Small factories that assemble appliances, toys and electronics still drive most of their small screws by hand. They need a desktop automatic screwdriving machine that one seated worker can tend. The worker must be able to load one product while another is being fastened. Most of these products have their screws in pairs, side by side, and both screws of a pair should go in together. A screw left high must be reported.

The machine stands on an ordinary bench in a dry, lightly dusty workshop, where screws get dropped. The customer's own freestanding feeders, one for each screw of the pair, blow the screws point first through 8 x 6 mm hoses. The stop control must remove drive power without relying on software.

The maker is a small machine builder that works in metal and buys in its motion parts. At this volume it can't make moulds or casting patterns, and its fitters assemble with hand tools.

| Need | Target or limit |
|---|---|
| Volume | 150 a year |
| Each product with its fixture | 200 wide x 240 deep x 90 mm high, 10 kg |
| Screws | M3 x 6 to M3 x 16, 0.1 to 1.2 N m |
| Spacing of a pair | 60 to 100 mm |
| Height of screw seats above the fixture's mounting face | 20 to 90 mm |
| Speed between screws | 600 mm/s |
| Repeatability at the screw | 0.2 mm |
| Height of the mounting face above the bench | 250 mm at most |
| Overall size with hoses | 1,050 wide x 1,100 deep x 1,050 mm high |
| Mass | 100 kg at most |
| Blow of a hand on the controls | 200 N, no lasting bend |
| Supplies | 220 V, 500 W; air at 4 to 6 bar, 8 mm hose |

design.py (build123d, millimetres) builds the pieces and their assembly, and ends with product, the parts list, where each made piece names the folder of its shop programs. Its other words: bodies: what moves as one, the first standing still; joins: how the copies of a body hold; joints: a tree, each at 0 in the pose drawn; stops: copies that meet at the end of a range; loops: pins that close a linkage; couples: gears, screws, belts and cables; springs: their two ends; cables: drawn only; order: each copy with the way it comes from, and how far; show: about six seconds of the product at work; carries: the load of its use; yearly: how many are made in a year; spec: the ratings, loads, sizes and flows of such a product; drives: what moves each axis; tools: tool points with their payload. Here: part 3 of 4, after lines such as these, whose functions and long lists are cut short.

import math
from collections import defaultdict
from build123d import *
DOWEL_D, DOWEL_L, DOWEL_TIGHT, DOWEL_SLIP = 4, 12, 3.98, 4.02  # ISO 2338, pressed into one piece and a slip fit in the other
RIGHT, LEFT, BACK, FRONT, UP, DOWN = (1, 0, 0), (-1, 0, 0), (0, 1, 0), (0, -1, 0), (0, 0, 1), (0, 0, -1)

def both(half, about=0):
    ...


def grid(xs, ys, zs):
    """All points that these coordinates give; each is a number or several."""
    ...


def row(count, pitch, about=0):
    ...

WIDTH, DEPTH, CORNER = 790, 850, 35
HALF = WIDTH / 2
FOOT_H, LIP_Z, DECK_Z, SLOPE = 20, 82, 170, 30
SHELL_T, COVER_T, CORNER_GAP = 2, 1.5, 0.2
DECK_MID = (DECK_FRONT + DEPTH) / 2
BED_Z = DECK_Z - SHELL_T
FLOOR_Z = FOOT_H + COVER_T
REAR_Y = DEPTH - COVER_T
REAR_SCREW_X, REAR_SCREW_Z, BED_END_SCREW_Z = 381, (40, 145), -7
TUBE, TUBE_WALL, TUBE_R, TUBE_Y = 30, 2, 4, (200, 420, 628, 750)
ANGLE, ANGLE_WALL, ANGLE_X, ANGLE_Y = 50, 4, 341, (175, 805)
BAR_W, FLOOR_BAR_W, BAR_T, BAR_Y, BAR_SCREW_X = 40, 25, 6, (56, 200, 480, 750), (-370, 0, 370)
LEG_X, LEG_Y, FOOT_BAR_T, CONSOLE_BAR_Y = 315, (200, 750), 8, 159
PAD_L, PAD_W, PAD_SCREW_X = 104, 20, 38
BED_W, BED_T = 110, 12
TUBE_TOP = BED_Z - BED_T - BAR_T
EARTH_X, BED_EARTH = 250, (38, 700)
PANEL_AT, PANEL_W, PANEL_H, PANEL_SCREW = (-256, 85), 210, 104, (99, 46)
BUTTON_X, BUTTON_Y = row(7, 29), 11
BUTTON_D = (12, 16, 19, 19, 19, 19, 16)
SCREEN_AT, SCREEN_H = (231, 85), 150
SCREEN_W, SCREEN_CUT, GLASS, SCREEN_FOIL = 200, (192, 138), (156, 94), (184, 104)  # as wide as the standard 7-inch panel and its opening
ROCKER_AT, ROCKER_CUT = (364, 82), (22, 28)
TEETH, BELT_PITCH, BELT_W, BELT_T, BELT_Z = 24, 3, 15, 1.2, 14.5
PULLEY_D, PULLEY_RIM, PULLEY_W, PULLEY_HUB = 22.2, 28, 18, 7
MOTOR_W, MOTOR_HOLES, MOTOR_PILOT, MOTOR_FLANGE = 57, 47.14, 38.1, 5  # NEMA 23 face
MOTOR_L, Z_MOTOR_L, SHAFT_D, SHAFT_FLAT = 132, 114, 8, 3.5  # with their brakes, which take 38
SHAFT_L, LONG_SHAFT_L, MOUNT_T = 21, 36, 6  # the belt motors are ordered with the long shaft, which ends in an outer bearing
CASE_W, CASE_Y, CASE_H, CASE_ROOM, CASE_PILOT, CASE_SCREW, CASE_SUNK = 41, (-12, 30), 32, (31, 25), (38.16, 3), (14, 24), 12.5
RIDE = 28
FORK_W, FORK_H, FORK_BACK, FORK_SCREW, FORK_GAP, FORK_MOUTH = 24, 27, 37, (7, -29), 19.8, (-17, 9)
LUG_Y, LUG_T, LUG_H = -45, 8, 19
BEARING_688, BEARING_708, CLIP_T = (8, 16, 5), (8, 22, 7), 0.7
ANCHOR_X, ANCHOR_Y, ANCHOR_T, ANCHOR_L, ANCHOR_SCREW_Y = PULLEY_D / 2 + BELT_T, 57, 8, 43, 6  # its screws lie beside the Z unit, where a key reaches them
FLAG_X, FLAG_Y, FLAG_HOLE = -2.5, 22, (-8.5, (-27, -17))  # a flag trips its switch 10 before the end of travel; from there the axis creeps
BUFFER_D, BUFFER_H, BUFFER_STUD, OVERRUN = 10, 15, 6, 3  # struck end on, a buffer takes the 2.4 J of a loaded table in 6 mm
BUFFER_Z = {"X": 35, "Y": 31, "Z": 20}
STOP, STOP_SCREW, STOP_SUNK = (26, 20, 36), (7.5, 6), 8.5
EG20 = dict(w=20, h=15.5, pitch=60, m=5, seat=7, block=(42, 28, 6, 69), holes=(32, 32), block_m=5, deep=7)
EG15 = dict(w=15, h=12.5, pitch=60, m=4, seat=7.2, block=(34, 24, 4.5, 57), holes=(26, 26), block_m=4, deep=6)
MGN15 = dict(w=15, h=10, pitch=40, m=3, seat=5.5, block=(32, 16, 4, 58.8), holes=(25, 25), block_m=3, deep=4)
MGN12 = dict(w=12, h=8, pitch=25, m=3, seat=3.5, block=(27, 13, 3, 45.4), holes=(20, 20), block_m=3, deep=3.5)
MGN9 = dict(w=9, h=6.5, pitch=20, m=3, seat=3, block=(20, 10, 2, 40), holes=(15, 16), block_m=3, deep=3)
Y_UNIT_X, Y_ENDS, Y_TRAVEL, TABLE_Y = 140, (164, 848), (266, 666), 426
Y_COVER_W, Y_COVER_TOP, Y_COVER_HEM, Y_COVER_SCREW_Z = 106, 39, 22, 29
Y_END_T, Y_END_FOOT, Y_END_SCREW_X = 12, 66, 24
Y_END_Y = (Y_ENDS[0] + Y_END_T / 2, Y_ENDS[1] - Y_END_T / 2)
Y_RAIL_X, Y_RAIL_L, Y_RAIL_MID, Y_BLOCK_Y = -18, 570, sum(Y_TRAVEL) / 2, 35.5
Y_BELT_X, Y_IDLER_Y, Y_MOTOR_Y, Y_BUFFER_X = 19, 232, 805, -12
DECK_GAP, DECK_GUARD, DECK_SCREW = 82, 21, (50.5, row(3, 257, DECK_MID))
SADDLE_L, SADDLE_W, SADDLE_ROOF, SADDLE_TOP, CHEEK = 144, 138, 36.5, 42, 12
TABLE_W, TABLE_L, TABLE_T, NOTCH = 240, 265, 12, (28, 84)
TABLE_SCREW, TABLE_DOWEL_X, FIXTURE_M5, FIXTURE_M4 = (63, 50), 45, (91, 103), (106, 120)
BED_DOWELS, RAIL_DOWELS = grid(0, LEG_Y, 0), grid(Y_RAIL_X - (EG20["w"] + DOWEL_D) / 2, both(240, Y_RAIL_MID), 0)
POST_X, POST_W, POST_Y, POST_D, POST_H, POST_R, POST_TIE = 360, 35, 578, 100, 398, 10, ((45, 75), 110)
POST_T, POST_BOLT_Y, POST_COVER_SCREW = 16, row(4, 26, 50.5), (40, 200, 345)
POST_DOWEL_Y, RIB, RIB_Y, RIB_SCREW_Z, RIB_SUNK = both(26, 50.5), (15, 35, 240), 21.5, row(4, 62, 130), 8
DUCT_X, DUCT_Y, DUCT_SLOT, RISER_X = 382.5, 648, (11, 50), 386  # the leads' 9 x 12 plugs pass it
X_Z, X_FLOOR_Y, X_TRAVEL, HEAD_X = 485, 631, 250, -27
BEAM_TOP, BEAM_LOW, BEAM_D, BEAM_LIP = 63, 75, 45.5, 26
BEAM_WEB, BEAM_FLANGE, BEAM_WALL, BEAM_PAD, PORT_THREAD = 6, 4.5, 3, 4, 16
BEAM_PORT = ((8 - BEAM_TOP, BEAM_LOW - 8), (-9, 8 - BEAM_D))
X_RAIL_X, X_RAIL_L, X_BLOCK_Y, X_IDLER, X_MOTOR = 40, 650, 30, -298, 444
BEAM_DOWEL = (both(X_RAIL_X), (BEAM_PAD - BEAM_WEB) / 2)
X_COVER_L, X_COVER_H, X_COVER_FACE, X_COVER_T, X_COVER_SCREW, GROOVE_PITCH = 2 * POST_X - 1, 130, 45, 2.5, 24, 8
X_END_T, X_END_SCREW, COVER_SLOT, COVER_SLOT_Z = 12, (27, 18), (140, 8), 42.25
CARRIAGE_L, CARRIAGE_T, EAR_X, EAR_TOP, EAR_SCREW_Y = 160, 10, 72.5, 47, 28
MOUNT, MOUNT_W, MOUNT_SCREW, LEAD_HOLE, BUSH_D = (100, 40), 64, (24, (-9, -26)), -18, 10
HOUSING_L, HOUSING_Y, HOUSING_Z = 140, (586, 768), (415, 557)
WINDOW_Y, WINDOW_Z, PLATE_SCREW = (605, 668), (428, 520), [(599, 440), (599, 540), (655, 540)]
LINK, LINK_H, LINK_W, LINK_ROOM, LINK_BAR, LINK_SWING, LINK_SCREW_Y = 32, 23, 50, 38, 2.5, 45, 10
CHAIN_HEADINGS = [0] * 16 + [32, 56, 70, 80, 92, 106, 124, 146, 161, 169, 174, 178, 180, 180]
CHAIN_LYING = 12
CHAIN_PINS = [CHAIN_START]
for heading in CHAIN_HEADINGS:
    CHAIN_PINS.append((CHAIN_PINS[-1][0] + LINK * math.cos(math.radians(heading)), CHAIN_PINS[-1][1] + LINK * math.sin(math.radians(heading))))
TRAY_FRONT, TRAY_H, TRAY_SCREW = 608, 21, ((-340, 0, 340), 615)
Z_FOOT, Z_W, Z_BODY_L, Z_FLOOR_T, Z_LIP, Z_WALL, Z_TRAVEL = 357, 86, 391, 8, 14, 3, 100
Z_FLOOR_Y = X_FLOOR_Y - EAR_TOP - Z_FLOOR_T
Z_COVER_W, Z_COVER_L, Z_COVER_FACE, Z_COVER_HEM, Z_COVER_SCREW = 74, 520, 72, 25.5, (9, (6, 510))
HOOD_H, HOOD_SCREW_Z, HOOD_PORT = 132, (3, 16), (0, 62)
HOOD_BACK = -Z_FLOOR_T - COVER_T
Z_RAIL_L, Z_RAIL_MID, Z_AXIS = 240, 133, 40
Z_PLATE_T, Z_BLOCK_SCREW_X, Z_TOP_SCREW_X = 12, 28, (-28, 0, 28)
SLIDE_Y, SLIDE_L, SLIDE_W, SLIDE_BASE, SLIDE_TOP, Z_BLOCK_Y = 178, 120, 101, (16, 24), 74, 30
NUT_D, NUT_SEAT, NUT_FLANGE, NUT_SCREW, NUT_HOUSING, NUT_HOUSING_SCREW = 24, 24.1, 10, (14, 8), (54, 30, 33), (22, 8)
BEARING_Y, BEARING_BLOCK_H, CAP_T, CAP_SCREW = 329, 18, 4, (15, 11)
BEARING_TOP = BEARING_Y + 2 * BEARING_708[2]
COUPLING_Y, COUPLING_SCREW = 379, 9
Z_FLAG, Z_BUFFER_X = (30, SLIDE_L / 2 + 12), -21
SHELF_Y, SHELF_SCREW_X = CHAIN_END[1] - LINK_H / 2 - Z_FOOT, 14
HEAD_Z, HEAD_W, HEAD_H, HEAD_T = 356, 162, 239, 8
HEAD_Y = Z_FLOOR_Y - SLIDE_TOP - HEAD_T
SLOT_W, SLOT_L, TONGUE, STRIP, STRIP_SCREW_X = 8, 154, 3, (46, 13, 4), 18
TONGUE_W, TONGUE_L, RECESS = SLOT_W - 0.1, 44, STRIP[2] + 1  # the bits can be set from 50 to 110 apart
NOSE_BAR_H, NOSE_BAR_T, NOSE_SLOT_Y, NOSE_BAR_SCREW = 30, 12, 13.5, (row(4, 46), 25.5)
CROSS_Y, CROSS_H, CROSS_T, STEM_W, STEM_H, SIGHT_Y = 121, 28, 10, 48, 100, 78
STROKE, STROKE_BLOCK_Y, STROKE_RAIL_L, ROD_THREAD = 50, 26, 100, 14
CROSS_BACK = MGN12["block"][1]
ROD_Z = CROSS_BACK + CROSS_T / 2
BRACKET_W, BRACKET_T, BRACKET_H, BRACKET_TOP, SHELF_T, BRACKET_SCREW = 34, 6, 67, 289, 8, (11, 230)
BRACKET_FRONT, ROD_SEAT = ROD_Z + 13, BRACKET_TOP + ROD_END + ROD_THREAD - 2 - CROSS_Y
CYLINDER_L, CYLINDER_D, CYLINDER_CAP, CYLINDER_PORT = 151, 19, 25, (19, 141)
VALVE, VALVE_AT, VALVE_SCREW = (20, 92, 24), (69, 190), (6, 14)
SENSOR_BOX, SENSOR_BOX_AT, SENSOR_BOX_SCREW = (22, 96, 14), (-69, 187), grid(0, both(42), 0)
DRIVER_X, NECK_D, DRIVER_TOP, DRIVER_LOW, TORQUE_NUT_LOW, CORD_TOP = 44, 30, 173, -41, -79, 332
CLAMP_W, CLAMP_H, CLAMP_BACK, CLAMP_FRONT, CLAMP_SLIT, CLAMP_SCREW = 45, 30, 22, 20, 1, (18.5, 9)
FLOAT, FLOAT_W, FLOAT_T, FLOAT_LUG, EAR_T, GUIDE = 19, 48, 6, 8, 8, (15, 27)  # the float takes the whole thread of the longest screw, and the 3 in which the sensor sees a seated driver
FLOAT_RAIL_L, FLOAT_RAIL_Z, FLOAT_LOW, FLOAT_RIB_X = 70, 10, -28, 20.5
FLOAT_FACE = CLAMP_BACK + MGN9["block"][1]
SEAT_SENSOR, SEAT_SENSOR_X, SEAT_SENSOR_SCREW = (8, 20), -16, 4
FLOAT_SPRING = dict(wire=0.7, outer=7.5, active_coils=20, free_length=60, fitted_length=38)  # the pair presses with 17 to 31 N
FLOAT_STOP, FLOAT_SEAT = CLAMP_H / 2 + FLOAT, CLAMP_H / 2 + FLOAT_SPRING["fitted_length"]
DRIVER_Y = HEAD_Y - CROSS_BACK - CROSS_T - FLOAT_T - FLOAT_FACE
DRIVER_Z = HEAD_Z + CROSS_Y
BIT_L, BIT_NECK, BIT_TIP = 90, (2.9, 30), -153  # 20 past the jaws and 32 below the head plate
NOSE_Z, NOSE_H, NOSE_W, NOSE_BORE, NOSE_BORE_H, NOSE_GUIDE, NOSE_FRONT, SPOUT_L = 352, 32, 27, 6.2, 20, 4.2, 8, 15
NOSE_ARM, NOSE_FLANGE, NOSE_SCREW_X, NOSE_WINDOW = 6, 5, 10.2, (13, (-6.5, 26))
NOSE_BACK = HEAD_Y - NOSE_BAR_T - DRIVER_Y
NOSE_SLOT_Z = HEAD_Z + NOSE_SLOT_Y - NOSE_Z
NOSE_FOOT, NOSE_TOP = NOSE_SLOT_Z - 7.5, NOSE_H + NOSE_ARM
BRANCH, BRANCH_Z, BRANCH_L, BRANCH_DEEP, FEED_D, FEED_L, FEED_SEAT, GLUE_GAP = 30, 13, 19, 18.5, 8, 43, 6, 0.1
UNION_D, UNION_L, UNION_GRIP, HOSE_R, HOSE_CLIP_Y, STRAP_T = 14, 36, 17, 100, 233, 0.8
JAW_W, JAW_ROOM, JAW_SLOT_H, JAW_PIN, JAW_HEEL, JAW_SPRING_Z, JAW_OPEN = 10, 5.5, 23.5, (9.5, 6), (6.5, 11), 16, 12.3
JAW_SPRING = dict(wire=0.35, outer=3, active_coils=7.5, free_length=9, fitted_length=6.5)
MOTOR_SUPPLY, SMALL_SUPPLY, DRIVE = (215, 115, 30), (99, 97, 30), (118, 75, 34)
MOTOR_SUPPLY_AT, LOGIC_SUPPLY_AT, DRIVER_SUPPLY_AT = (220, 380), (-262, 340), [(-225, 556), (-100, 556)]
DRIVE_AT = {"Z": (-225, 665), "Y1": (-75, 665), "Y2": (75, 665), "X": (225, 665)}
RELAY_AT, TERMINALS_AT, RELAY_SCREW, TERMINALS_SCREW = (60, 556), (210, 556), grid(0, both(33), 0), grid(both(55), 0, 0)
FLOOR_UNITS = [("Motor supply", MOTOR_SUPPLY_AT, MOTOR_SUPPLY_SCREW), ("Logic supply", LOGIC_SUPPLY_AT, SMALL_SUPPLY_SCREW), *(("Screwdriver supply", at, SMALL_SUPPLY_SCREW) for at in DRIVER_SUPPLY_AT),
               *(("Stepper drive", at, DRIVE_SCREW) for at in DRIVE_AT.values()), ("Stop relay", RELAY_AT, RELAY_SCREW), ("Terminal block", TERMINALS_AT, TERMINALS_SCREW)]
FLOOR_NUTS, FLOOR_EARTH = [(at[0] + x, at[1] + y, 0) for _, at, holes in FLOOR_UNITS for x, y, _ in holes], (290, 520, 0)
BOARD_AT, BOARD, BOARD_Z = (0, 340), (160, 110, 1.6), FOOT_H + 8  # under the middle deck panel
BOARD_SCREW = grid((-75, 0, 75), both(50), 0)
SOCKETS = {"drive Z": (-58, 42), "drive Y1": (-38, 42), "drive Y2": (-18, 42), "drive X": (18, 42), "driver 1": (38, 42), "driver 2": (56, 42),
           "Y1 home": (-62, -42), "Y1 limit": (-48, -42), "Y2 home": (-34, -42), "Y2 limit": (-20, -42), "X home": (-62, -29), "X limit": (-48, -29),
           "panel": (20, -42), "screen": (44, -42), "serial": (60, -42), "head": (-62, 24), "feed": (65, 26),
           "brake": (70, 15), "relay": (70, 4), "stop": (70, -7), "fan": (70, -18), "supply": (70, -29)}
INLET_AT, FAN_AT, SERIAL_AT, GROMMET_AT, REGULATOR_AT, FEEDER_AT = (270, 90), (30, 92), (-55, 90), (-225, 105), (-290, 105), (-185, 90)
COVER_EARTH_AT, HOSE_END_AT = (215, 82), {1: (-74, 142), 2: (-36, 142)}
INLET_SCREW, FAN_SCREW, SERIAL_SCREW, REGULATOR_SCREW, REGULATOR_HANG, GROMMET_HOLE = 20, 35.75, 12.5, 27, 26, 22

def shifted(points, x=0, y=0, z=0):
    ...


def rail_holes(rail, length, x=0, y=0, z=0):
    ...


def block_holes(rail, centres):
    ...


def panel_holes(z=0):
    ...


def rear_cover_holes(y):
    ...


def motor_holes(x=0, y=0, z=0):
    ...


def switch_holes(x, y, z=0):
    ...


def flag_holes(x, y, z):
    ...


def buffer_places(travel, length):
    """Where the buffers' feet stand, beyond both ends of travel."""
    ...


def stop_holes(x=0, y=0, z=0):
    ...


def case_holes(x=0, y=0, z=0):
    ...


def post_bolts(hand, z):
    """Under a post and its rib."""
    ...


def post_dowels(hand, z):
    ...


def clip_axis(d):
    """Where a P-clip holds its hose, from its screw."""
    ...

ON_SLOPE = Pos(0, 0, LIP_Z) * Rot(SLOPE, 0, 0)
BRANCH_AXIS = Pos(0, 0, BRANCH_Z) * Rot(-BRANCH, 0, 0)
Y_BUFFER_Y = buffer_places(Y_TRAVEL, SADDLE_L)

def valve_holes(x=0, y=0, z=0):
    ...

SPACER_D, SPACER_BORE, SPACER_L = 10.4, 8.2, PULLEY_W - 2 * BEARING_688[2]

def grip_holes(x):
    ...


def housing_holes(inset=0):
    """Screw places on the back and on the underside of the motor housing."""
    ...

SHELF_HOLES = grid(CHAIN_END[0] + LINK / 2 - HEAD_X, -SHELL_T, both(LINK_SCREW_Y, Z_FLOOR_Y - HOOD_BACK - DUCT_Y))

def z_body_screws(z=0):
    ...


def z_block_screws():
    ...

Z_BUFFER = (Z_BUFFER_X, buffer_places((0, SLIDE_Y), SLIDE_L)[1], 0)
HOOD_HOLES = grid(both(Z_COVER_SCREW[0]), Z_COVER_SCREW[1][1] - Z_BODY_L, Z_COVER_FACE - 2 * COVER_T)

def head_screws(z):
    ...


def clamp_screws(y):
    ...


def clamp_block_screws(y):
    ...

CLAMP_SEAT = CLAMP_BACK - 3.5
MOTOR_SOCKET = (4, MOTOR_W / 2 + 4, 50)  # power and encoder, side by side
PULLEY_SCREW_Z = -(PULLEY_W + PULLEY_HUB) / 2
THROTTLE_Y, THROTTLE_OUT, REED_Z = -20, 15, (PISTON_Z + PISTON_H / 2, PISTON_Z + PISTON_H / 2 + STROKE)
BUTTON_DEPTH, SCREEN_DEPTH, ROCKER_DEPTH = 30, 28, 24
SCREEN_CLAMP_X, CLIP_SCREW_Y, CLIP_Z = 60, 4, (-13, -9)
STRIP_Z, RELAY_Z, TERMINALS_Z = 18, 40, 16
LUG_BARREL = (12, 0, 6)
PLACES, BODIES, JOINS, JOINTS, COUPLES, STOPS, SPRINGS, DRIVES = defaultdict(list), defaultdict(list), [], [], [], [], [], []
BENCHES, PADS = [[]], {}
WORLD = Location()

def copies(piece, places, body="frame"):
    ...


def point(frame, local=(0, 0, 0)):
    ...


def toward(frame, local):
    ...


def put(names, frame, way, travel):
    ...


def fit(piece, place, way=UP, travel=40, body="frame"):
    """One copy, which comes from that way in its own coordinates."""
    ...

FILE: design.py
def fit_all(piece, frame, points, way=UP, travel=40, body="frame"):
    return put(copies(piece, [frame * Pos(*p) for p in points], body), frame, way, travel)


def screws(piece, frame, points, way, body="frame"):
    """Screws that bear at the points and are driven that way."""
    out = tuple(-v for v in way)
    return put(copies(piece, [frame * Location(Plane(p, z_dir=out)) for p in points], body), frame, out, int(piece.split(",")[0].rpartition("x")[2]) + 12)


def aside():
    BENCHES.append([])


def bring(name, frame, way, travel):
    """Fits what was built aside."""
    steps = BENCHES.pop()
    BENCHES[-1].append({"group": name, "steps": steps})
    put(["@" + name], frame, way, travel)


def joint(name, kind, on, moves, frame, axis, **more):
    JOINTS.append({"name": name, "type": kind, "on": on, "moves": moves, "at": point(frame), "axis": toward(frame, axis), **more})


def join(first, second, how):
    JOINS.append([first, second, how])


def clinch(sheet, m, frame, points, side, body="frame"):
    for nut in put(copies(f"Clinch nut M{m}", [frame * Location(Plane(p, z_dir=side)) for p in points], body), frame, side, 8):
        join(nut, sheet, "press")


def fit_bearing(size, place, way, inner_body, outer_body):
    return put(copies(f"Bearing {size} inner ring", place, inner_body) + copies(f"Bearing {size} outer ring", place, outer_body), place, way, 60)


def dowels(holders, frame, points, way, body="frame"):
    """Pressed in that way until their middles lie at the points."""
    out = tuple(-v for v in way)
    for pin, holder in zip(put(copies("Dowel", [frame * Location(Plane(p, z_dir=out)) * Pos(0, 0, -DOWEL_L / 2) for p in points], body), frame, out, 30), holders):
        join(pin, holder, "press")


def fit_buffer(frame, at, way, body="frame"):
    fit("Buffer", frame * Location(Plane(at, z_dir=way)), UP, BUFFER_STUD + 4, body)


def fit_stop(name, frame, height, body="frame"):
    aside()
    fit("Stop block", frame, body=body)
    fit_buffer(frame, (0, 0, height), FRONT, body)
    bring(f"{name} stop", frame, UP, 60)
    screws("Cap screw M4x35", frame, stop_holes(z=STOP[2] - STOP_SUNK), DOWN, body)


def fit_earth_lug(place):
    """The toothed washer lies under the lug, and bites through the coat."""
    fit("Toothed washer", place, UP, 20)
    fit("Earth stud lug", place * Pos(0, 0, 1), UP, 20)


def weld_base():
    bars = {y: fit("Foot bar", Pos(0, y, FLOOR_Z)) for y in LEG_Y}
    legs = {(x, y): fit("Leg", Pos(x, y, z)) for x, y, z in grid(both(LEG_X), LEG_Y, FLOOR_Z + FOOT_BAR_T)}
    tubes = {y: fit("Cross tube", Pos(0, y, TUBE_TOP - TUBE / 2)) for y in LEG_Y}
    angles = [fit("Left angle", Pos(-ANGLE_X, POST_Y, BED_Z), LEFT, 60), fit("Right angle", Pos(ANGLE_X, POST_Y, BED_Z), RIGHT, 60)]
    tubes |= {y: fit("Cross tube", Pos(0, y, TUBE_TOP - TUBE / 2), UP, 60) for y in TUBE_Y if y not in LEG_Y}
    for (_, y), leg in legs.items():
        join(leg, bars[y], "weld")
        join(leg, tubes[y], "weld")
    for y, tube in tubes.items():
        pads = PADS["Y1", y], PADS["Y2", y] = fit_all("Bed pad", WORLD, grid(both(Y_UNIT_X), y, TUBE_TOP))
        for other in angles + pads:
            join(other, tube, "weld")
    aside()
    skirt = fit("Skirt", WORLD)
    clinch(skirt, 4, WORLD, grid(both(REAR_SCREW_X), REAR_Y - SHELL_T, REAR_SCREW_Z), FRONT)
    bring("skirt", WORLD, UP, 160)
    rib = fit("Console bar", Pos(0, CONSOLE_BAR_Y, BED_Z))
    aside()
    console = fit("Console", ON_SLOPE)
    clinch(console, 3, ON_SLOPE * Pos(*PANEL_AT), panel_holes(-SHELL_T), DOWN)
    bring("console", ON_SLOPE, UP, 40)
    join(rib, console, "weld")
    for other in angles + list(bars.values()) + [fit("Floor bar", Pos(0, y, FLOOR_Z), DOWN) for y in BAR_Y if y not in LEG_Y] + [rib, console]:
        join(other, skirt, "weld")  # MIG stitches inside; the console's seam is TIG welded and ground


def fit_controls():
    panel = ON_SLOPE * Pos(*PANEL_AT)
    aside()
    fit("Button panel", panel)
    for piece, x, d in zip(["Buzzer", "Restart button", *["Push button"] * 4, "Emergency stop button"], BUTTON_X, BUTTON_D):
        fit(piece, panel * Pos(x, BUTTON_Y, COVER_T))
        fit(f"Panel nut M{d}", panel * Pos(x, BUTTON_Y, -3), DOWN)
    bring("button panel", panel, UP, 50)
    screws("Button screw M3x6", panel, panel_holes(COVER_T), DOWN)
    screen = ON_SLOPE * Pos(*SCREEN_AT)
    case, _ = put(copies("Touchscreen", screen) + copies("Touchscreen glass", screen), screen, UP, 50)
    for turn in (0, 180):
        edge = screen * Rot(0, 0, turn) * Pos(0, SCREEN_CUT[1] / 2 - 0.5)
        clips = copies("Touchscreen clamp", [edge * Pos(x, 0) for x in both(SCREEN_CLAMP_X)])
        BENCHES[-1].append({"put": clips, "path": [toward(edge, (0, 4, 0)), toward(edge, (0, 0, -20)), (0, 0, -DECK_Z)]})
        screws("Cap screw M4x12", edge, grid(both(SCREEN_CLAMP_X), CLIP_SCREW_Y, -12 - SHELL_T), UP)
        for clip in clips:
            join(clip, case, "clamp")  # the clip hooks into a slot of the case, and its screw draws the bezel onto the console
    rocker = ON_SLOPE * Pos(*ROCKER_AT)
    join(put(copies("Mains switch", rocker) + copies("Mains switch rocker", rocker), rocker, UP, 40)[0], "Console-1", "snap")


def fit_guide(name, size, rail, length, frame, blocks, on, moves):
    """A rail with its screws; the blocks are run on from its end."""
    fit(name, frame, UP, 40, on)
    screw = {20: "M5x16", 15: "M4x16" if rail["m"] == 4 else "M3x12", 12: "M3x10", 9: "M3x8"}[rail["w"]]
    screws("Cap screw " + screw, frame, rail_holes(rail, length, z=rail["seat"]), DOWN, on)
    return [fit(f"{size} block", frame * Pos(0, y), FRONT, y + (length + rail["block"][3]) / 2 + 2, moves) for y in sorted(blocks, reverse=True)]


def fit_tensioner(axis, frame):
    middle, wheel = frame * Pos(0, 0, BELT_Z), f"{axis} idler"
    aside()
    fit("Idler fork", frame)
    aside()
    idler = fit("Idler", middle, body=wheel)
    for z, way in ((-PULLEY_W / 2, DOWN), (PULLEY_W / 2 - BEARING_688[2], UP)):
        join(fit_bearing(688, middle * Pos(0, 0, z), way, "frame", wheel)[1], idler, "press")
        if way == DOWN:
            fit("Idler spacer", middle * Pos(0, 0, -SPACER_L / 2))
    bring(wheel, frame, BACK, 40)
    fit("Idler shaft", middle)
    fit_all("E-clip", middle * Rot(0, 0, -90), grid(0, 0, (-PULLEY_W / 2 - CLIP_T, PULLEY_W / 2)), LEFT, 25)
    bring(f"{axis} tensioner", frame, UP, 60)
    fit("Tension lug", frame * Pos(0, LUG_Y))
    screws("Cap screw M4x25", frame, grid(both(FORK_SCREW[0]), (LUG_Y, FORK_SCREW[1]), LUG_H), DOWN)
    screws("Hex bolt M4x20", frame, [(0, LUG_Y - LUG_T / 2, BELT_Z)], BACK)
    joint(wheel, "hinge", "frame", wheel, middle, UP)
    return idler


def fit_belt_drive(axis, frame, idler_y, motor_y, travel, rider, motor_at, pulley_turn):
    """Motor, pulley, tensioner, switches and belt; rider is the place of the body that the belt pulls."""
    rotor, motor, pulley = f"{axis} rotor", frame * Pos(0, motor_y) * motor_at, frame * Pos(0, motor_y, BELT_Z) * pulley_turn
    aside()
    unit = put(copies("Axis motor", motor) + copies("Axis motor rotor", frame * Pos(0, motor_y, motor_at.position.Z), rotor), frame, DOWN, 60)
    wheel = put(copies("Drive pulley", pulley, rotor), frame, UP, 40)[0]
    screws("Set screw M4x6, thread lock", pulley, [(SHAFT_FLAT + 6, 0, PULLEY_SCREW_Z)], LEFT, rotor)
    bring(f"{axis} motor", frame, DOWN, 180)
    screws("Cap screw M4x12" if axis == "X" else "Cap screw M4x10", motor, motor_holes(z=-MOTOR_FLANGE), UP)
    case = frame * Pos(0, motor_y, motor_at.position.Z + MOUNT_T)  # of the belt's 170 N it leaves the motor's front bearing 57 on Y and 84 on X
    aside()
    housing = fit("Pulley housing", case)
    join(fit_bearing(688, case * Pos(0, 0, CASE_ROOM[1]), DOWN, rotor, "frame")[1], housing, "press")
    bring(f"{axis} outer bearing", frame, UP, 45)
    screws("Cap screw M4x25", case, case_holes(z=CASE_H - CASE_SUNK), DOWN)
    idler = fit_tensioner(axis, frame * Pos(0, idler_y))
    for end in travel:
        fit("Optical home switch", frame * Pos(FLAG_X, end + FLAG_Y))
        screws("Button screw M3x8", frame, switch_holes(FLAG_X, end + FLAG_Y, 3), DOWN)
    body, grip = RIDERS[axis], rider * Pos(0, ANCHOR_Y)
    aside()
    anchor = fit("Belt anchor", grip * Pos(ANCHOR_X, 0), body=body)
    fit("Belt clamp", grip * Pos(PULLEY_D / 2, 0), body=body)
    screws("Cap screw M3x10", grip, grip_holes(ANCHOR_X + ANCHOR_T - 5), LEFT, body)
    bring(f"{axis} belt grip", frame, UP, 60)
    belt = copies(f"{axis[0]} belt", frame * Pos(0, idler_y, BELT_Z))
    BENCHES[-1].append({"put": belt, "in_place": "threaded"})
    joint(rotor, "hinge", "frame", rotor, frame * Pos(0, motor_y, BELT_Z), UP)
    COUPLES.append({"follows": rotor, "drive": axis, "ratio": 360 / (TEETH * BELT_PITCH), "between": [wheel, anchor], "belt": belt[0]})
    COUPLES.append({"follows": f"{axis} idler", "drive": rotor, "between": [idler, wheel], "belt": belt[0]})
    DRIVES.append({"joint": axis, "by": unit, "rated": 100, "peak": 170, "speed": 600, "brake": True})  # 1.15 and 2 N m at a pitch radius of 11.46


RIDERS = {"X": "carriage", "Y1": "table 1", "Y2": "table 2"}


def fit_rider(piece, axis, frame, belt_x):
    """A saddle or the carriage with its flag, screwed to the belt anchor."""
    body = RIDERS[axis]
    aside()
    fit(piece, frame, body=body)
    fit("Flag", frame * Pos(belt_x + FLAG_X, FLAG_Y, RIDE), DOWN, 30, body)
    screws("Button screw M3x6", frame, flag_holes(belt_x + FLAG_X, FLAG_Y, RIDE - COVER_T), UP, body)
    bring(f"{axis} rider", frame, UP, 70)
    screws("Cap screw M4x10", frame, grid(belt_x + ANCHOR_X + ANCHOR_T / 2, both(ANCHOR_SCREW_Y, ANCHOR_Y), RIDE + 4), DOWN, body)


Y_FRAMES = {axis: Pos(x, 0, BED_Z) for axis, x in zip(("Y1", "Y2"), both(Y_UNIT_X))}
X_FRAME = Location(Plane((0, X_FLOOR_Y, X_Z), DOWN, FRONT))
Z_FRAME = Location(Plane((HEAD_X, Z_FLOOR_Y, Z_FOOT), RIGHT, FRONT))
HEAD_FRAME = Location(Plane((HEAD_X, HEAD_Y, HEAD_Z), RIGHT, FRONT))
SCREW_AXIS = Pos(HEAD_X, Z_FLOOR_Y - Z_AXIS, Z_FOOT)
Y_MOTOR_AT = Pos(0, 0, -MOUNT_T) * Rot(0, 0, 180)
Z_MOTOR = SCREW_AXIS * Pos(0, 0, Z_BODY_L + Z_PLATE_T) * Rot(0, 180, 0)
CYLINDER = Pos(HEAD_X, HEAD_Y - ROD_Z, HEAD_Z + BRACKET_TOP)
HEAD_VALVE = HEAD_FRAME * Pos(*VALVE_AT, -HEAD_T) * Rot(0, 180, 0)
HEAD_BOX = HEAD_FRAME * Pos(*SENSOR_BOX_AT, -HEAD_T) * Rot(0, 180, 0)
BED_STUD = Pos(*BED_EARTH, -BED_T) * Rot(0, 180, 0)
HANDS = {1: -1, 2: 1}
HEAD_CLIPS = {side: HEAD_FRAME * Pos(hand * (DRIVER_X - clip_axis(FEED_D)[0]), HOSE_CLIP_Y) * Rot(0, 0, 90 - 90 * hand) for side, hand in HANDS.items()}
HOOD_GUIDES = {side: Z_FRAME * Location(Plane((hand * Z_W / 2, Z_BODY_L + Z_PLATE_T / 2, HOOD_SCREW_Z[0]), BACK, (hand, 0, 0))) for side, hand in HANDS.items()}


def fit_y_units():
    for axis, frame in Y_FRAMES.items():
        dowels([PADS[axis, y] for y in LEG_Y], frame, shifted(BED_DOWELS, z=1 - BED_T), DOWN)
        aside()
        dowels([fit("Y bed", frame)] * 2, frame, shifted(RAIL_DOWELS, z=-2), DOWN)
        fit_earth_lug(frame * BED_STUD)
        screws("Cap screw M4x10", frame * BED_STUD, [(0, 0, 2)], DOWN)
        bring(f"{axis} bed", frame, UP, 40)
        screws("Cap screw M5x12", frame, grid(both(PAD_SCREW_X), TUBE_Y, -5.2), DOWN)
        belt = frame * Pos(Y_BELT_X, 0)
        fit_belt_drive(axis, belt, Y_IDLER_Y, Y_MOTOR_Y, Y_TRAVEL, belt * Pos(0, TABLE_Y), Y_MOTOR_AT, WORLD)
        fit_guide("Y rail", "EG20", EG20, Y_RAIL_L, frame * Pos(Y_RAIL_X, Y_RAIL_MID), both(Y_BLOCK_Y, TABLE_Y - Y_RAIL_MID), "frame", RIDERS[axis])
        fit_stop(axis, frame * Pos(Y_BUFFER_X, Y_BUFFER_Y[1]), BUFFER_Z["Y"])
        joint(axis, "slide", "frame", RIDERS[axis], frame * Pos(Y_RAIL_X, TABLE_Y, EG20["h"]), BACK, range=[y - TABLE_Y for y in Y_TRAVEL])


def fit_tables():
    """The base is wired from above before the deck closes it. A spanner reaches the deck's bolts under the hems, so that the panels come out with covers and tables in place."""
    fit("Middle deck", Pos(0, 0, BED_Z))
    put(copies("Side deck", [Pos(0, DECK_MID, BED_Z) * Rot(0, 0, turn) for turn in (0, 180)]), WORLD, UP, 40)
    for axis, frame in Y_FRAMES.items():
        saddle, body = frame * Pos(0, TABLE_Y), RIDERS[axis]
        fit_all("Toothed washer", frame, grid(both(DECK_SCREW[0]), DECK_SCREW[1], SHELL_T), UP, 20)  # they bite through the paint, and bond the panels to the earthed beds
        screws("Hex bolt M4x10", frame, grid(both(DECK_SCREW[0]), DECK_SCREW[1], SHELL_T + 1), DOWN)
        fit_rider("Saddle", axis, saddle, Y_BELT_X)
        screws("Cap screw M5x10, thread lock", saddle, block_holes(EG20, grid(Y_RAIL_X, both(Y_BLOCK_Y), SADDLE_ROOF - 4.8)), DOWN, body)
        fit_all("Deck filler", frame, grid(0, Y_END_Y, 0))
        put(copies("Y end block", [frame * Pos(0, y) * Rot(0, 0, turn) for y, turn in zip(Y_END_Y, (0, 180))]), frame, UP, 40)
        fit_buffer(frame, (Y_BUFFER_X, Y_BUFFER_Y[0], BUFFER_Z["Y"]), BACK)
        screws("Cap screw M4x35", frame, grid(both(Y_END_SCREW_X), Y_END_Y, Y_COVER_TOP - COVER_T - 10), DOWN)
        fit("Y cover", frame)
        for x, way in zip(both(Y_COVER_W / 2), (RIGHT, LEFT)):
            screws("Button screw M3x6", frame, grid(x, Y_END_Y, Y_COVER_SCREW_Z), way)
        dowels([f"Saddle-{axis[1]}"] * 2, saddle, grid(both(TABLE_SCREW[0]), 0, SADDLE_TOP), DOWN, body)
        fit("Table", saddle * Pos(0, 0, SADDLE_TOP), body=body)
        screws("Cap screw M5x16", saddle, grid(both(TABLE_SCREW[0]), both(TABLE_SCREW[1]), SADDLE_TOP + TABLE_T - 6), DOWN, body)


def fit_posts():
    outside, foot = POST_X + POST_T, Pos(0, POST_Y)
    for hand, angle in ((-1, "Left angle-1"), (1, "Right angle-1")):
        dowels([angle] * 2, foot, post_dowels(hand, DECK_Z), DOWN)
    for grommet in fit_all("Duct grommet", WORLD, grid(both(DUCT_X), DUCT_Y, DECK_Z)):
        join(grommet, "Left angle-1" if grommet.endswith("1") else "Right angle-1", "snap")
    left, _ = fit_all("Post", WORLD, grid((-outside, POST_X), POST_Y, DECK_Z))
    join(fit("Cord grip", Pos(-outside, DUCT_Y, DECK_Z + 19), LEFT, 20), left, "glue")
    for hand in (-1, 1):
        rib = foot * Pos(hand * outside, RIB_Y, DECK_Z) * Rot(0, 0, 90 - 90 * hand)
        fit("Post rib", rib, RIGHT)
        screws("Cap screw M5x16", rib, grid(RIB[0] - RIB_SUNK, 0, RIB_SCREW_Z), LEFT)
        screws("Cap screw M8x20", foot, post_bolts(hand, BED_Z - ANGLE_WALL), UP)

def fit_bridge():
    frame, carriage, outside = X_FRAME, X_FRAME * Pos(0, HEAD_X), POST_X + POST_T
    aside()
    fit("Beam", frame)
    for x in both(X_RAIL_X):
        fit_guide("X rail", "EG15", EG15, X_RAIL_L, frame * Pos(x, 0, BEAM_PAD), both(X_BLOCK_Y, HEAD_X), "frame", "carriage")
    bring("beam", WORLD, UP, 170)
    fit_all("X end block", frame, grid(0, both(POST_X - X_END_T / 2), 0), UP, 60)
    for y, end, stop, way in zip(both(outside), both(POST_X), buffer_places(both(X_TRAVEL), CARRIAGE_L), (BACK, FRONT)):
        screws("Cap screw M6x30", frame, grid(BEAM_PORT[0], y, BEAM_PORT[1]), way)
        screws("Cap screw M4x25", frame, grid(both(X_END_SCREW[0]), y, X_END_SCREW[1]), way)
        dowels(["Beam-1"] * 2, frame, grid(BEAM_DOWEL[0], end, BEAM_DOWEL[1]), way)
        fit_buffer(frame, (0, stop, BUFFER_Z["X"]), way)
    mount = fit("X motor mount", frame * Pos(0, outside), BACK)
    join(fit("Cable bush", frame * Pos(0, outside, LEAD_HOLE) * Rot(-90, 0, 0)), mount, "snap")
    screws("Cap screw M5x16", frame, grid(both(MOUNT_SCREW[0]), outside + MOUNT_T, MOUNT_SCREW[1]), FRONT)
    put(copies("Duct spacer", [Pos(outside, y, z) * Rot(0, 90, 0) for y, z in PLATE_SCREW]), WORLD, RIGHT, 30)
    fit("Right post cover", Pos(POST_X, POST_Y, DECK_Z), RIGHT, 130)
    housing = Pos(HALF, HOUSING_Y[0], HOUSING_Z[0])
    aside()
    plate = fit("Housing plate", housing)
    for points, side in zip(housing_holes(2 * COVER_T), (FRONT, UP)):
        clinch(plate, 3, housing, points, side)
    bring("housing plate", housing, RIGHT, 100)
    screws("Cap screw M4x35", WORLD, [(HALF + COVER_T, y, z) for y, z in PLATE_SCREW], LEFT)
    fit_belt_drive("X", frame, X_IDLER, X_MOTOR, both(X_TRAVEL), carriage, WORLD, Rot(180, 0, 0))
    fit_rider("X carriage", "X", carriage, 0)
    screws("Cap screw M4x10", carriage, block_holes(EG15, grid(both(X_RAIL_X), both(X_BLOCK_Y), RIDE + CARRIAGE_T - 4.8)), DOWN, "carriage")
    fit("X cover", frame)
    screws("Button screw M3x8", frame, grid(both(X_COVER_SCREW), both(POST_X - X_END_T / 2), X_COVER_FACE), DOWN)
    fit("Left post cover", Pos(-POST_X, POST_Y, DECK_Z), LEFT)
    screws("Button screw M4x8", Pos(0, POST_Y + POST_D, DECK_Z), grid(both(POST_X + POST_T / 2), 0, POST_COVER_SCREW), FRONT)
    aside()
    join(fit("Motor housing", housing), fit("Housing back", housing, DOWN), "weld")
    bring("motor housing", housing, RIGHT, HOUSING_L)
    for points, way in zip(housing_holes(), (FRONT, UP)):
        screws("Button screw M3x6", housing, points, way)
    fit("Chain tray", Pos(0, TRAY_FRONT, X_Z + BEAM_TOP))
    screws("Button screw M3x6", WORLD, grid(*TRAY_SCREW, X_Z + BEAM_TOP + COVER_T), DOWN)
    joint("X", "slide", "frame", "carriage", carriage * Pos(0, 0, BEAM_PAD + EG15["h"]), BACK, range=both(X_TRAVEL, -HEAD_X))


def fit_ball_screw():
    axis, nut_z, top = SCREW_AXIS, SLIDE_Y + NUT_HOUSING[1] / 2, Z_FRAME * Pos(0, BEARING_TOP)
    aside()
    screw, nut = put(copies("Ball screw", axis, "Z screw") + copies("Ball nut", axis * Pos(0, 0, nut_z), "head"), axis, UP, 40)
    fit("Nut housing", Z_FRAME * Pos(0, SLIDE_Y), FRONT, 200, "head")
    screws("Cap screw M4x16", axis, grid(both(NUT_SCREW[0]), both(NUT_SCREW[1]), nut_z + NUT_FLANGE), DOWN, "head")
    fit("Z bearing block", top, BACK, 60, "carriage")
    for z in (BEARING_Y, BEARING_Y + BEARING_708[2]):
        fit_bearing(708, axis * Pos(0, 0, z), UP, "Z screw", "carriage")
    fit("Bearing cap", axis * Pos(0, 0, BEARING_TOP), body="carriage")
    screws("Cap screw M3x10", axis, grid(both(CAP_SCREW[0]), both(CAP_SCREW[1]), BEARING_TOP + CAP_T), DOWN, "carriage")
    fit("Idler spacer", axis * Pos(0, 0, BEARING_TOP), body="Z screw")  # lifts both nuts clear of the cap and its screws, for two spanners
    for z in (BEARING_TOP + SPACER_L, BEARING_TOP + SPACER_L + 4):  # two thin nuts, locked against each other
        fit("Locknut", axis * Pos(0, 0, z), body="Z screw")
    join(fit_bearing(688, axis * Pos(0, 0, Z_PLATE_T - BEARING_688[2]), DOWN, "Z screw", "carriage")[0], screw, "press")
    bring("ball screw", Z_FRAME, UP, 90)
    joint("Z screw", "hinge", "carriage", "Z screw", axis * Pos(0, 0, BEARING_Y), UP)
    COUPLES.append({"follows": "Z screw", "drive": "Z", "ratio": -36, "between": [screw, nut], "unit": True})


def fit_z_unit():
    frame, slide, top, plate = Z_FRAME, Z_FRAME * Pos(0, SLIDE_Y), SLIDE_BASE[1], Z_FRAME * Pos(0, Z_BODY_L)
    fit("Z body", frame, body="carriage")
    screws("Cap screw M5x16", frame, z_body_screws(), DOWN, "carriage")
    fit_guide("Z rail", "MGN15", MGN15, Z_RAIL_L, frame * Pos(0, Z_RAIL_MID), both(Z_BLOCK_Y, SLIDE_Y - Z_RAIL_MID), "carriage", "head")
    fit("Optical home switch", slide * Pos(*Z_FLAG), body="carriage")
    screws("Button screw M3x8", slide, switch_holes(*Z_FLAG, 3), DOWN, "carriage")
    fit_stop("Z", frame * Pos(*Z_BUFFER), BUFFER_Z["Z"], "carriage")
    fit("Z slide", slide, body="head")
    screws("Cap screw M3x8", slide, block_holes(MGN15, grid(0, both(Z_BLOCK_Y), top - 3.2)), DOWN, "head")
    fit("Flag", slide * Pos(*Z_FLAG, top + COVER_T), UP, 80, "head")
    screws("Button screw M3x6", slide, flag_holes(*Z_FLAG, top + COVER_T), DOWN, "head")
    fit_ball_screw()
    screws("Cap screw M4x40", slide, grid(both(NUT_HOUSING_SCREW[0]), both(NUT_HOUSING_SCREW[1]), top + NUT_HOUSING[2]), DOWN, "head")
    aside()
    foot = fit("Z foot block", frame, body="carriage")
    join(fit("Stop pad", frame * Pos(Z_BUFFER_X, Z_PLATE_T, sum(SLIDE_BASE) / 2) * Rot(90, 0, 0), DOWN, 20, "carriage"), foot, "glue")
    bring("Z foot", frame, FRONT, 40)
    screws("Cap screw M4x16", frame, z_block_screws(), UP, "carriage")
    coupling = SCREW_AXIS * Pos(0, 0, COUPLING_Y)
    fit("Coupling", coupling, UP, 60, "Z screw")
    fit("Z motor plate", plate, BACK, 40, "carriage")
    screws("Cap screw M4x20", plate, grid(Z_TOP_SCREW_X, Z_PLATE_T, -Z_FLOOR_T / 2), FRONT, "carriage")
    motor = put(copies("Z motor", Z_MOTOR, "carriage") + copies("Z motor rotor", Z_MOTOR * Rot(0, 0, 180), "Z screw"), WORLD, UP, 60)
    screws("Cap screw M4x12", Z_MOTOR, motor_holes(z=-MOTOR_FLANGE), UP, "carriage")
    screws("Set screw M4x6, thread lock", coupling, [(2.5 + 6, 0, -COUPLING_SCREW), (SHAFT_FLAT + 6, 0, COUPLING_SCREW)], LEFT, "Z screw")
    aside()
    hood = fit("Z hood", plate, body="carriage")
    clinch(hood, 3, plate, HOOD_HOLES, DOWN, "carriage")
    for side in fit_all("Z hood side", plate, grid(both((Z_W - COVER_T) / 2), 0, 0), UP, 90, "carriage"):
        join(side, hood, "weld")
    bring("Z hood", plate, BACK, 140)
    for x, way in zip(both(Z_W / 2), (RIGHT, LEFT)):
        screws("Button screw M3x6", plate, grid(x, Z_PLATE_T / 2, HOOD_SCREW_Z[1]), way, "carriage")
    for guide in HOOD_GUIDES.values():  # the feed hoses slide through them as the head goes down
        fit("Hose guide", guide, body="carriage")
        screws("Button screw M3x8", guide, [(0, 0, 2 * STRAP_T)], DOWN, "carriage")
    join(fit("Grommet", plate * Pos(*HOOD_PORT, -Z_FLOOR_T) * Rot(180, 0, 0), body="carriage"), hood, "snap")
    shelf = frame * Pos(0, SHELF_Y, HOOD_BACK)
    aside()
    clinch(fit("Chain bracket", shelf, body="carriage"), 3, shelf, SHELF_HOLES, FRONT, "carriage")
    bring("chain bracket", shelf, DOWN, 40)
    screws("Cap screw M4x12", plate, grid(both(SHELF_SCREW_X), Z_PLATE_T / 2, HOOD_BACK - SHELL_T), UP, "carriage")
    fit("Z cover", frame, UP, 60, "carriage")
    screws("Button screw M3x6", frame, grid(both(Z_COVER_SCREW[0]), Z_COVER_SCREW[1], Z_COVER_FACE), DOWN, "carriage")
    joint("Z", "slide", "carriage", "head", slide * Pos(0, 0, MGN15["h"]), BACK, range=[-Z_TRAVEL, 0])
    DRIVES.append({"joint": "Z", "by": motor, "rated": 340, "peak": 670, "speed": 250, "brake": True})  # 0.6 and 1.2 N m on a lead of 10, at 90%


def chain_body(k):
    return "frame" if k < CHAIN_LYING else "carriage" if k == len(CHAIN_HEADINGS) - 1 else f"chain {k - CHAIN_LYING + 1}"


LINKS = [Pos(x, DUCT_Y, z) * Rot(0, -heading, 0) for (x, z), heading in zip(CHAIN_PINS, CHAIN_HEADINGS)]


def fit_chain():
    holes = grid(LINK / 2, both(LINK_SCREW_Y), LINK_BAR - LINK_H / 2)
    for place, screw, body in ((LINKS[0], "Button screw M3x8", "frame"), (LINKS[-1] * Rot(180, 0, 0), "Button screw M3x6", "carriage")):
        fit("Chain end link", place, body=body)
        screws(screw, place, holes, DOWN, body)
    for k in range(1, len(LINKS) - 1):
        BENCHES[-1].append({"put": copies("Chain link", LINKS[k], chain_body(k)), "in_place": "opened"})
        if k >= CHAIN_LYING:
            bent = CHAIN_HEADINGS[k] - CHAIN_HEADINGS[k - 1]
            joint(chain_body(k), "hinge", chain_body(k - 1), chain_body(k), LINKS[k], FRONT, range=[-bent, LINK_SWING - bent], limp=True)


NOSE_UNION = BRANCH_AXIS * Pos(0, 0, BRANCH_L - FEED_SEAT + FEED_L - UNION_GRIP + UNION_L / 2)
SENSOR_SEAT = Pos(SEAT_SENSOR_X, FLOAT_FACE, FLOAT_LOW + SEAT_SENSOR_SCREW) * Rot(90, 0, 0)


def fit_nose(side, nose):
    aside()
    body = fit("Nose body", nose, body="head")
    tube = fit("Feed tube", nose * BRANCH_AXIS * Pos(0, 0, BRANCH_L - FEED_SEAT), UP, 20, "head")
    join(tube, body, "glue")
    for letter, hand in (("a", 1), ("b", -1)):
        name, place = f"jaw {side}{letter}", nose * Rot(0, 0, 90 - 90 * hand)
        coil = place * Pos(JAW_ROOM - 1, 0, JAW_SPRING_Z) * Rot(0, 90, 0)
        spring, jaw = fit("Jaw spring", coil, UP, 20, "head"), fit("Nose jaw", place, RIGHT, 20, name)
        join(fit("Jaw pin", nose * Pos(hand * JAW_PIN[0], -NOSE_FRONT, JAW_PIN[1]) * Rot(-90, 0, 0), DOWN, 30, "head"), body, "press")
        joint(name, "hinge", "head", name, place * Pos(JAW_PIN[0], 0, JAW_PIN[1]), FRONT, range=[0, JAW_OPEN])
        STOPS.extend({"joint": name, "at": at, "between": [jaw, body]} for at in (0, JAW_OPEN))
        SPRINGS.append({"copy": spring, "from": ["head", point(coil)], "to": [name, point(coil, (0, 0, JAW_SPRING["fitted_length"]))]})
    fit("Nose holder", nose, (0, math.sin(math.radians(BRANCH)), math.cos(math.radians(BRANCH))), 70, "head")
    screws("Cap screw M3x12", nose, grid(both(NOSE_SCREW_X), 0, NOSE_TOP), DOWN, "head")
    join(fit("Hose union", nose * NOSE_UNION, UP, 25, "head"), tube, "press")  # its O-ring and collet grip the tube all round
    bring(f"nose {side}", nose, FRONT, 30)
    fit("Nut strip", nose * Pos(0, NOSE_BACK + NOSE_BAR_T - RECESS, NOSE_SLOT_Z) * Rot(90, 0, 0), DOWN, 20, "head")
    screws("Cap screw M4x16", nose, grid(both(STRIP_SCREW_X), NOSE_BACK - NOSE_FLANGE, NOSE_SLOT_Z), BACK, "head")


def fit_float(side, axis):
    body, facing = f"driver {side}", Rot(90, 0, 0)
    plate = fit("Float plate", axis, FRONT, 30, "crossbar")
    fit("Nut strip", axis * Pos(0, FLOAT_FACE + FLOAT_T + CROSS_T - RECESS) * facing, DOWN, 20, "crossbar")
    screws("Cap screw M4x12", axis, grid(both(STRIP_SCREW_X), FLOAT_FACE + 4.2, 0), BACK, "crossbar")
    fit_guide("Float rail", "MGN9", MGN9, FLOAT_RAIL_L, axis * Pos(0, FLOAT_FACE, FLOAT_RAIL_Z) * facing, [-FLOAT_RAIL_Z], "crossbar", body)
    clamp = fit("Driver clamp", axis, FRONT, 40, body)
    screws("Cap screw M3x6, thread lock", axis, clamp_block_screws(CLAMP_SEAT), BACK, body)
    for x in both(GUIDE[0]):
        coil = axis * Pos(x, GUIDE[1], CLAMP_H / 2)
        SPRINGS.append({"copy": fit("Float spring", coil, FRONT, 40, "crossbar"), "from": [body, point(coil)], "to": ["crossbar", point(coil, (0, 0, FLOAT_SPRING["fitted_length"]))]})
    rod = screws("Cap screw M4x60", axis, grid(both(GUIDE[0]), GUIDE[1], CLAMP_H / 2 - EAR_T), UP, "crossbar")[0]
    fit_all("Guide locknut", axis, grid(both(GUIDE[0]), GUIDE[1], FLOAT_SEAT + FLOAT_LUG), UP, 20, "crossbar")
    fit("Seat sensor", axis * SENSOR_SEAT, FRONT, 30, "crossbar")
    screws("Cap screw M3x10", axis * SENSOR_SEAT, [(0, 0, SEAT_SENSOR[0] - 3)], DOWN, "crossbar")
    joint(f"float {side}", "slide", "crossbar", body, axis * Pos(0, GUIDE[1]), UP, range=[0, FLOAT])
    STOPS.extend([{"joint": f"float {side}", "at": 0, "between": [clamp, rod]}, {"joint": f"float {side}", "at": FLOAT, "between": [clamp, plate]}])


def fit_driver(side, axis):
    body, spindle = f"driver {side}", f"spindle {side}"
    parts = [copies(piece, axis, body)[0] for piece in ("Driver case", "Driver lever", "Driver switch", "Driver torque nut", "Driver cord sleeve", "Driver cord collar")] + copies("Driver spindle", axis, spindle)
    put(parts + copies("Bit", axis * Pos(0, 0, BIT_TIP), spindle), axis, UP, 180)
    cap = fit("Clamp cap", axis, FRONT, 40, body)
    screws("Cap screw M3x20", axis, clamp_screws(6.5 - CLAMP_FRONT), BACK, body)
    join(parts[0], cap, "clamp")
    joint(spindle, "hinge", body, spindle, axis, DOWN)
    DRIVES.append({"joint": spindle, "by": [parts[0], parts[-1]], "rated": 0.5, "peak": 1.2, "speed": 6000})


SPINDLES = {side: Pos(x, DRIVER_Y, DRIVER_Z) for side, x in zip((1, 2), both(DRIVER_X, HEAD_X))}


def fit_head():
    frame, cross = HEAD_FRAME, HEAD_FRAME * Pos(0, CROSS_Y, CROSS_BACK)
    aside()
    fit("Nose bar", frame, body="head")
    for side, axis in SPINDLES.items():
        fit_nose(side, axis * Pos(0, 0, NOSE_Z - DRIVER_Z))
    fit("Head plate", frame, DOWN, 20, "head")
    screws("Cap screw M4x12", frame, grid(*NOSE_BAR_SCREW, 4.2 - HEAD_T), UP, "head")
    fit("Solenoid valve", HEAD_VALVE, body="head")
    screws("Cap screw M3x30", HEAD_VALVE, valve_holes(z=VALVE[2]), DOWN, "head")
    fit("Sensor box", HEAD_BOX, body="head")
    screws("Cap screw M3x20", HEAD_BOX, shifted(SENSOR_BOX_SCREW, z=SENSOR_BOX[2]), DOWN, "head")
    fit_guide("Stroke rail", "MGN12", MGN12, STROKE_RAIL_L, frame * Pos(0, CROSS_Y + STROKE_RAIL_L / 2) * Rot(0, 0, 180), [STROKE_RAIL_L / 2 - STROKE_BLOCK_Y], "head", "crossbar")
    bring("head plate", frame, UP, 60)
    screws("Cap screw M4x12", frame, head_screws(-4.2), DOWN, "head")
    for clip in HEAD_CLIPS.values():
        fit("Hose clip", clip, body="head")
        screws("Button screw M3x8", clip, [(0, 0, 2 * STRAP_T)], DOWN, "head")
    aside()
    fit("Crossbar", cross, body="crossbar")
    for side, axis in SPINDLES.items():
        fit_float(side, axis)
    bring("crossbar", frame, UP, 100)
    screws("Cap screw M3x10", cross, block_holes(MGN12, [(0, STROKE_BLOCK_Y, CROSS_T - 3)]), DOWN, "crossbar")
    aside()
    parts = copies("Cylinder", CYLINDER, "head") + copies("Piston rod", CYLINDER, "crossbar")
    fittings = copies("Flow regulator", [CYLINDER * Pos(0, THROTTLE_Y, z) for z in CYLINDER_PORT], "head") + copies("Reed switch", [CYLINDER * Pos(0, 0, z) for z in REED_Z], "head")
    put(parts + fittings, WORLD, UP, 40)
    for elbow in fittings[:2]:
        join(elbow, parts[0], "press")  # a banjo that swivels on the O-rings of its screwed-in stem
    fit("Cylinder bracket", frame * Pos(0, BRACKET_TOP), FRONT, 100, "head")
    fit("Cylinder nut", CYLINDER * Pos(0, 0, -SHELF_T - 5), DOWN, 100, "head")
    fit("Rod nut", CYLINDER * Pos(0, 0, CROSS_Y + ROD_SEAT - BRACKET_TOP), DOWN, 30, "crossbar")
    bring("cylinder", WORLD, UP, 330)
    screws("Cap screw M4x12", frame, grid(both(BRACKET_SCREW[0]), BRACKET_SCREW[1], BRACKET_T), DOWN, "head")
    joint("stroke", "slide", "head", "crossbar", cross * Pos(0, STROKE_BLOCK_Y), BACK, range=[0, STROKE])
    STOPS.extend({"joint": "stroke", "at": at, "between": parts} for at in (0, STROKE))
    DRIVES.append({"joint": "stroke", "by": parts, "rated": 86, "peak": 120, "speed": 300})  # pulling at 5 bar, pushing at 6
    for side, axis in SPINDLES.items():
        fit_driver(side, axis)


FLOOR = Pos(0, 0, FLOOR_Z)
EARTH = {axis: Pos(x, LEG_Y[1], FLOOR_Z + FOOT_BAR_T) for axis, x in zip(Y_FRAMES, both(EARTH_X))}


def on_rear(at):
    return Location(Plane((at[0], DEPTH, at[1]), LEFT, BACK))


COVER_EARTH = on_rear(COVER_EARTH_AT) * Pos(0, 0, -COVER_T) * Rot(180, 0, 0)
REAR_CLIPS = {side: on_rear(HOSE_END_AT[side]) * Rot(0, 0, 90 + 90 * hand) for side, hand in HANDS.items()}


def fit_floor():
    for stud in EARTH.values():
        fit_earth_lug(stud)
        screws("Cap screw M4x8", stud, [(0, 0, 2)], DOWN)
    aside()
    underside = Pos(0, 0, FOOT_H)
    floor = fit("Floor plate", underside)
    clinch(floor, 3, underside, FLOOR_NUTS, DOWN)
    clinch(floor, 4, underside, [FLOOR_EARTH], DOWN)
    for standoff in fit_all("Standoff", underside * Pos(*BOARD_AT), BOARD_SCREW, DOWN, 20):
        join(standoff, floor, "press")  # self-clinching
    fit("Controller board", Pos(*BOARD_AT, BOARD_Z))
    screws("Button screw M3x6", Pos(*BOARD_AT, BOARD_Z + BOARD[2]), BOARD_SCREW, DOWN)
    for piece, at, holes in FLOOR_UNITS:
        fit(piece, FLOOR * Pos(*at))
        screws("Cap screw M3x6", FLOOR * Pos(*at, 3), holes, DOWN)
    fit_earth_lug(FLOOR * Pos(*FLOOR_EARTH))
    screws("Cap screw M4x6", FLOOR * Pos(*FLOOR_EARTH), [(0, 0, 2)], DOWN)
    bring("floor", WORLD, DOWN, 80)
    screws("Button screw M4x8", WORLD, grid(BAR_SCREW_X, BAR_Y, FOOT_H), UP)
    fit_all("Foot", WORLD, grid(both(LEG_X), LEG_Y, 0), DOWN, 20)


def bolt_to_rear(screw, m, at, heads, behind=0):
    """Screws from outside, and lock nuts behind the rear cover."""
    screws(screw, on_rear(at), heads, DOWN)
    put(copies(f"Nylon-insert nut M{m}", [on_rear(at) * Pos(x, y, -COVER_T - behind) * Rot(180, 0, 90) for x, y, _ in heads]), WORLD, FRONT, 20)


def fit_rear_cover():
    aside()
    cover = fit("Rear cover", Pos(0, REAR_Y))
    for piece, at, across, up, flange in (("Mains inlet", INLET_AT, INLET_SCREW, 0, 3), ("Serial socket", SERIAL_AT, SERIAL_SCREW, 0, 1), ("Air regulator", REGULATOR_AT, REGULATOR_SCREW, REGULATOR_HANG, 2)):
        fit(piece, on_rear(at), UP, 60)
        bolt_to_rear("Button screw M3x10", 3, at, grid(both(across), up, flange))
    for side, at in HOSE_END_AT.items():  # the two freestanding feeders, with their own blow valves and screw sensors, plug in here
        aside()
        clip = fit("Hose guide", REAR_CLIPS[side])
        join(fit("Hose union", REAR_CLIPS[side] * Pos(*clip_axis(UNION_D)) * Rot(90, 0, 0)), clip, "clamp")
        bring(f"hose end {side}", WORLD, BACK, 20)
        bolt_to_rear("Button screw M3x10", 3, at, [(0, 0, 2 * STRAP_T)])
    fit("Feeder socket", on_rear(FEEDER_AT))
    fit("Panel nut M16", on_rear(FEEDER_AT) * Pos(0, 0, -COVER_T - 3), DOWN)
    fit("Fan", on_rear(FAN_AT) * Pos(0, 0, -COVER_T - 25), DOWN)
    bolt_to_rear("Cap screw M4x35", 4, FAN_AT, grid(both(FAN_SCREW), both(FAN_SCREW), 0), 25)
    fit("Earth stud lug", COVER_EARTH, UP, 20)  # on a spot that is masked from the paint
    fit("Toothed washer", COVER_EARTH * Pos(0, 0, 1), UP, 20)
    bolt_to_rear("Button screw M4x10", 4, COVER_EARTH_AT, [(0, 0, 0)], 2)
    join(fit("Grommet", on_rear(GROMMET_AT) * Pos(0, 0, -COVER_T)), cover, "snap")
    bring("rear cover", WORLD, BACK, 60)
    screws("Button screw M4x8", WORLD, rear_cover_holes(DEPTH), FRONT)


for stage in (weld_base, fit_controls, fit_y_units, fit_posts, fit_floor, fit_bridge, fit_z_unit, fit_chain, fit_rear_cover, fit_tables, fit_head):
    stage()


# Cables and hoses

BLACK, GREY, PALE, EARTH_GREEN = "black rubber", "#70747a plastic", "#d9d4c2 plastic", "#5a9a2a plastic"
PAIR = (("#b0201c plastic", -1.25), (BLACK, 1.25))  # the two wires of a small load, a plug's pitch apart
# What runs through the left post and the chain, side by side: diameter, and y from the middle of the duct
HARNESS = {"Z power": (6, -15.2), "Z encoder": (5, -9), "cord 1": (5, -3.3), "cord 2": (5, 2.4), "air": (6, 8.6), "head": (6, 15.3)}


def laid(d, corners, body="frame", radius=None):
    """Points and directions along straight runs, with bends at the corners, of 3.3 diameters' radius unless it is given."""
    points = [Vector(*c) for c in corners]
    ways = [(b - a).normalized() for a, b in zip(points, points[1:])]
    marks = [(points[0], ways[0])]
    for corner, before, after in zip(points[1:], ways, ways[1:]):
        reach = max((radius or 3.3 * d) * math.tan(math.radians(before.get_angle(after) / 2)), d)
        marks += [(corner - before * reach, before), (corner + after * reach, after)]
    return [[body, [round(v, 2) for v in p], [round(v, 4) for v in w]] for p, w in marks + [(points[-1], ways[-1])]]


def cable(d, finish, through):
    return {"d": d, "finish": finish, "through": through}


def rising(terminal, level):
    return [terminal, (*terminal[:2], level)]


def jumper(d, finish, start, end, level):
    """Up from one terminal in the base, across, and down to the other; end may be the last corners instead."""
    return cable(d, finish, laid(d, rising(start, level) + (end if isinstance(end, list) else rising(end, level)[::-1])))


def socket(name, x=0):
    return (BOARD_AT[0] + SOCKETS[name][0] + x, BOARD_AT[1] + SOCKETS[name][1], BOARD_Z + BOARD[2])


def supply_terminal(at, size, x):
    return (at[0] + x, at[1] + size[1] / 2 - 7, FLOOR_Z + STRIP_Z)


def drive_terminal(axis, use):
    x = dict(zip(("motor", "encoder", "brake", "step", "supply"), row(5, 19)))[use]
    return (DRIVE_AT[axis][0] + x, DRIVE_AT[axis][1] + DRIVE[1] / 2 + 6, FLOOR_Z + STRIP_Z)


def terminal(pole, side):
    return (TERMINALS_AT[0] + row(6, 16)[pole], TERMINALS_AT[1] + 9 * side, FLOOR_Z + TERMINALS_Z)


def relay_terminal(x, side):
    return (RELAY_AT[0] + x, RELAY_AT[1] + 22 * side, FLOOR_Z + RELAY_Z)


def leaving(frame, local, way, length):
    """The last two corners of a lead that leaves its part that way."""
    return [point(frame, Vector(local) + Vector(way) * length), point(frame, local)]


def motor_lead(motor, use, length):
    x, y, z = MOTOR_SOCKET
    return leaving(motor, (x if use == "motor" else -x, y, -z), BACK, length)


def power_wiring():
    rocker, inlet, lug = ON_SLOPE * Pos(*ROCKER_AT), on_rear(INLET_AT), tuple(point(EARTH["Y2"], LUG_BARREL))
    first, second = DRIVER_SUPPLY_AT
    yield cable(7, BLACK, laid(7, leaving(inlet, (-6, 0, -45), DOWN, 150)[::-1] + [(370, 520, 72)] + leaving(rocker, (6, 0, -ROCKER_DEPTH), DOWN, 35)))
    yield jumper(7, BLACK, terminal(5, -1), [(358, 420, 72)] + leaving(rocker, (-6, 0, -ROCKER_DEPTH), DOWN, 35), 72)
    yield jumper(3, EARTH_GREEN, lug, leaving(inlet, (8, -8, -45), DOWN, 20), INLET_AT[1] - 8)
    yield jumper(3, EARTH_GREEN, lug, terminal(3, 1), 64)
    yield jumper(3, EARTH_GREEN, terminal(3, -1), tuple(point(FLOOR * Pos(*FLOOR_EARTH), LUG_BARREL)), 56)
    yield cable(3, EARTH_GREEN, laid(3, leaving(inlet, (11, -8, -45), DOWN, 15)[::-1] + leaving(COVER_EARTH, LUG_BARREL, UP, 52)))
    yield jumper(7, BLACK, terminal(4, -1), supply_terminal(LOGIC_SUPPLY_AT, SMALL_SUPPLY, 30), 82)
    yield jumper(7, BLACK, terminal(4, -1), supply_terminal(MOTOR_SUPPLY_AT, MOTOR_SUPPLY, 20), 72)
    yield jumper(7, BLACK, terminal(4, 1), relay_terminal(15, 1), 88)
    yield jumper(7, BLACK, relay_terminal(15, -1), supply_terminal(second, SMALL_SUPPLY, 36), 104)
    yield jumper(7, BLACK, supply_terminal(second, SMALL_SUPPLY, 24), supply_terminal(first, SMALL_SUPPLY, 36), 68)
    yield jumper(6, BLACK, supply_terminal(MOTOR_SUPPLY_AT, MOTOR_SUPPLY, -80), relay_terminal(5, -1), 86)
    yield jumper(6, BLACK, relay_terminal(5, 1), terminal(0, -1), 96)
    for axis, frame in Y_FRAMES.items():
        yield jumper(3, EARTH_GREEN, tuple(point(EARTH[axis], LUG_BARREL)), tuple(point(frame * BED_STUD, LUG_BARREL)), 70)
    for k, axis in enumerate(DRIVE_AT):
        yield jumper(5, BLACK, terminal(min(k, 2), 1), drive_terminal(axis, "supply"), 108 - 6 * k)
    yield jumper(5, BLACK, supply_terminal(LOGIC_SUPPLY_AT, SMALL_SUPPLY, -30), socket("supply"), 64)
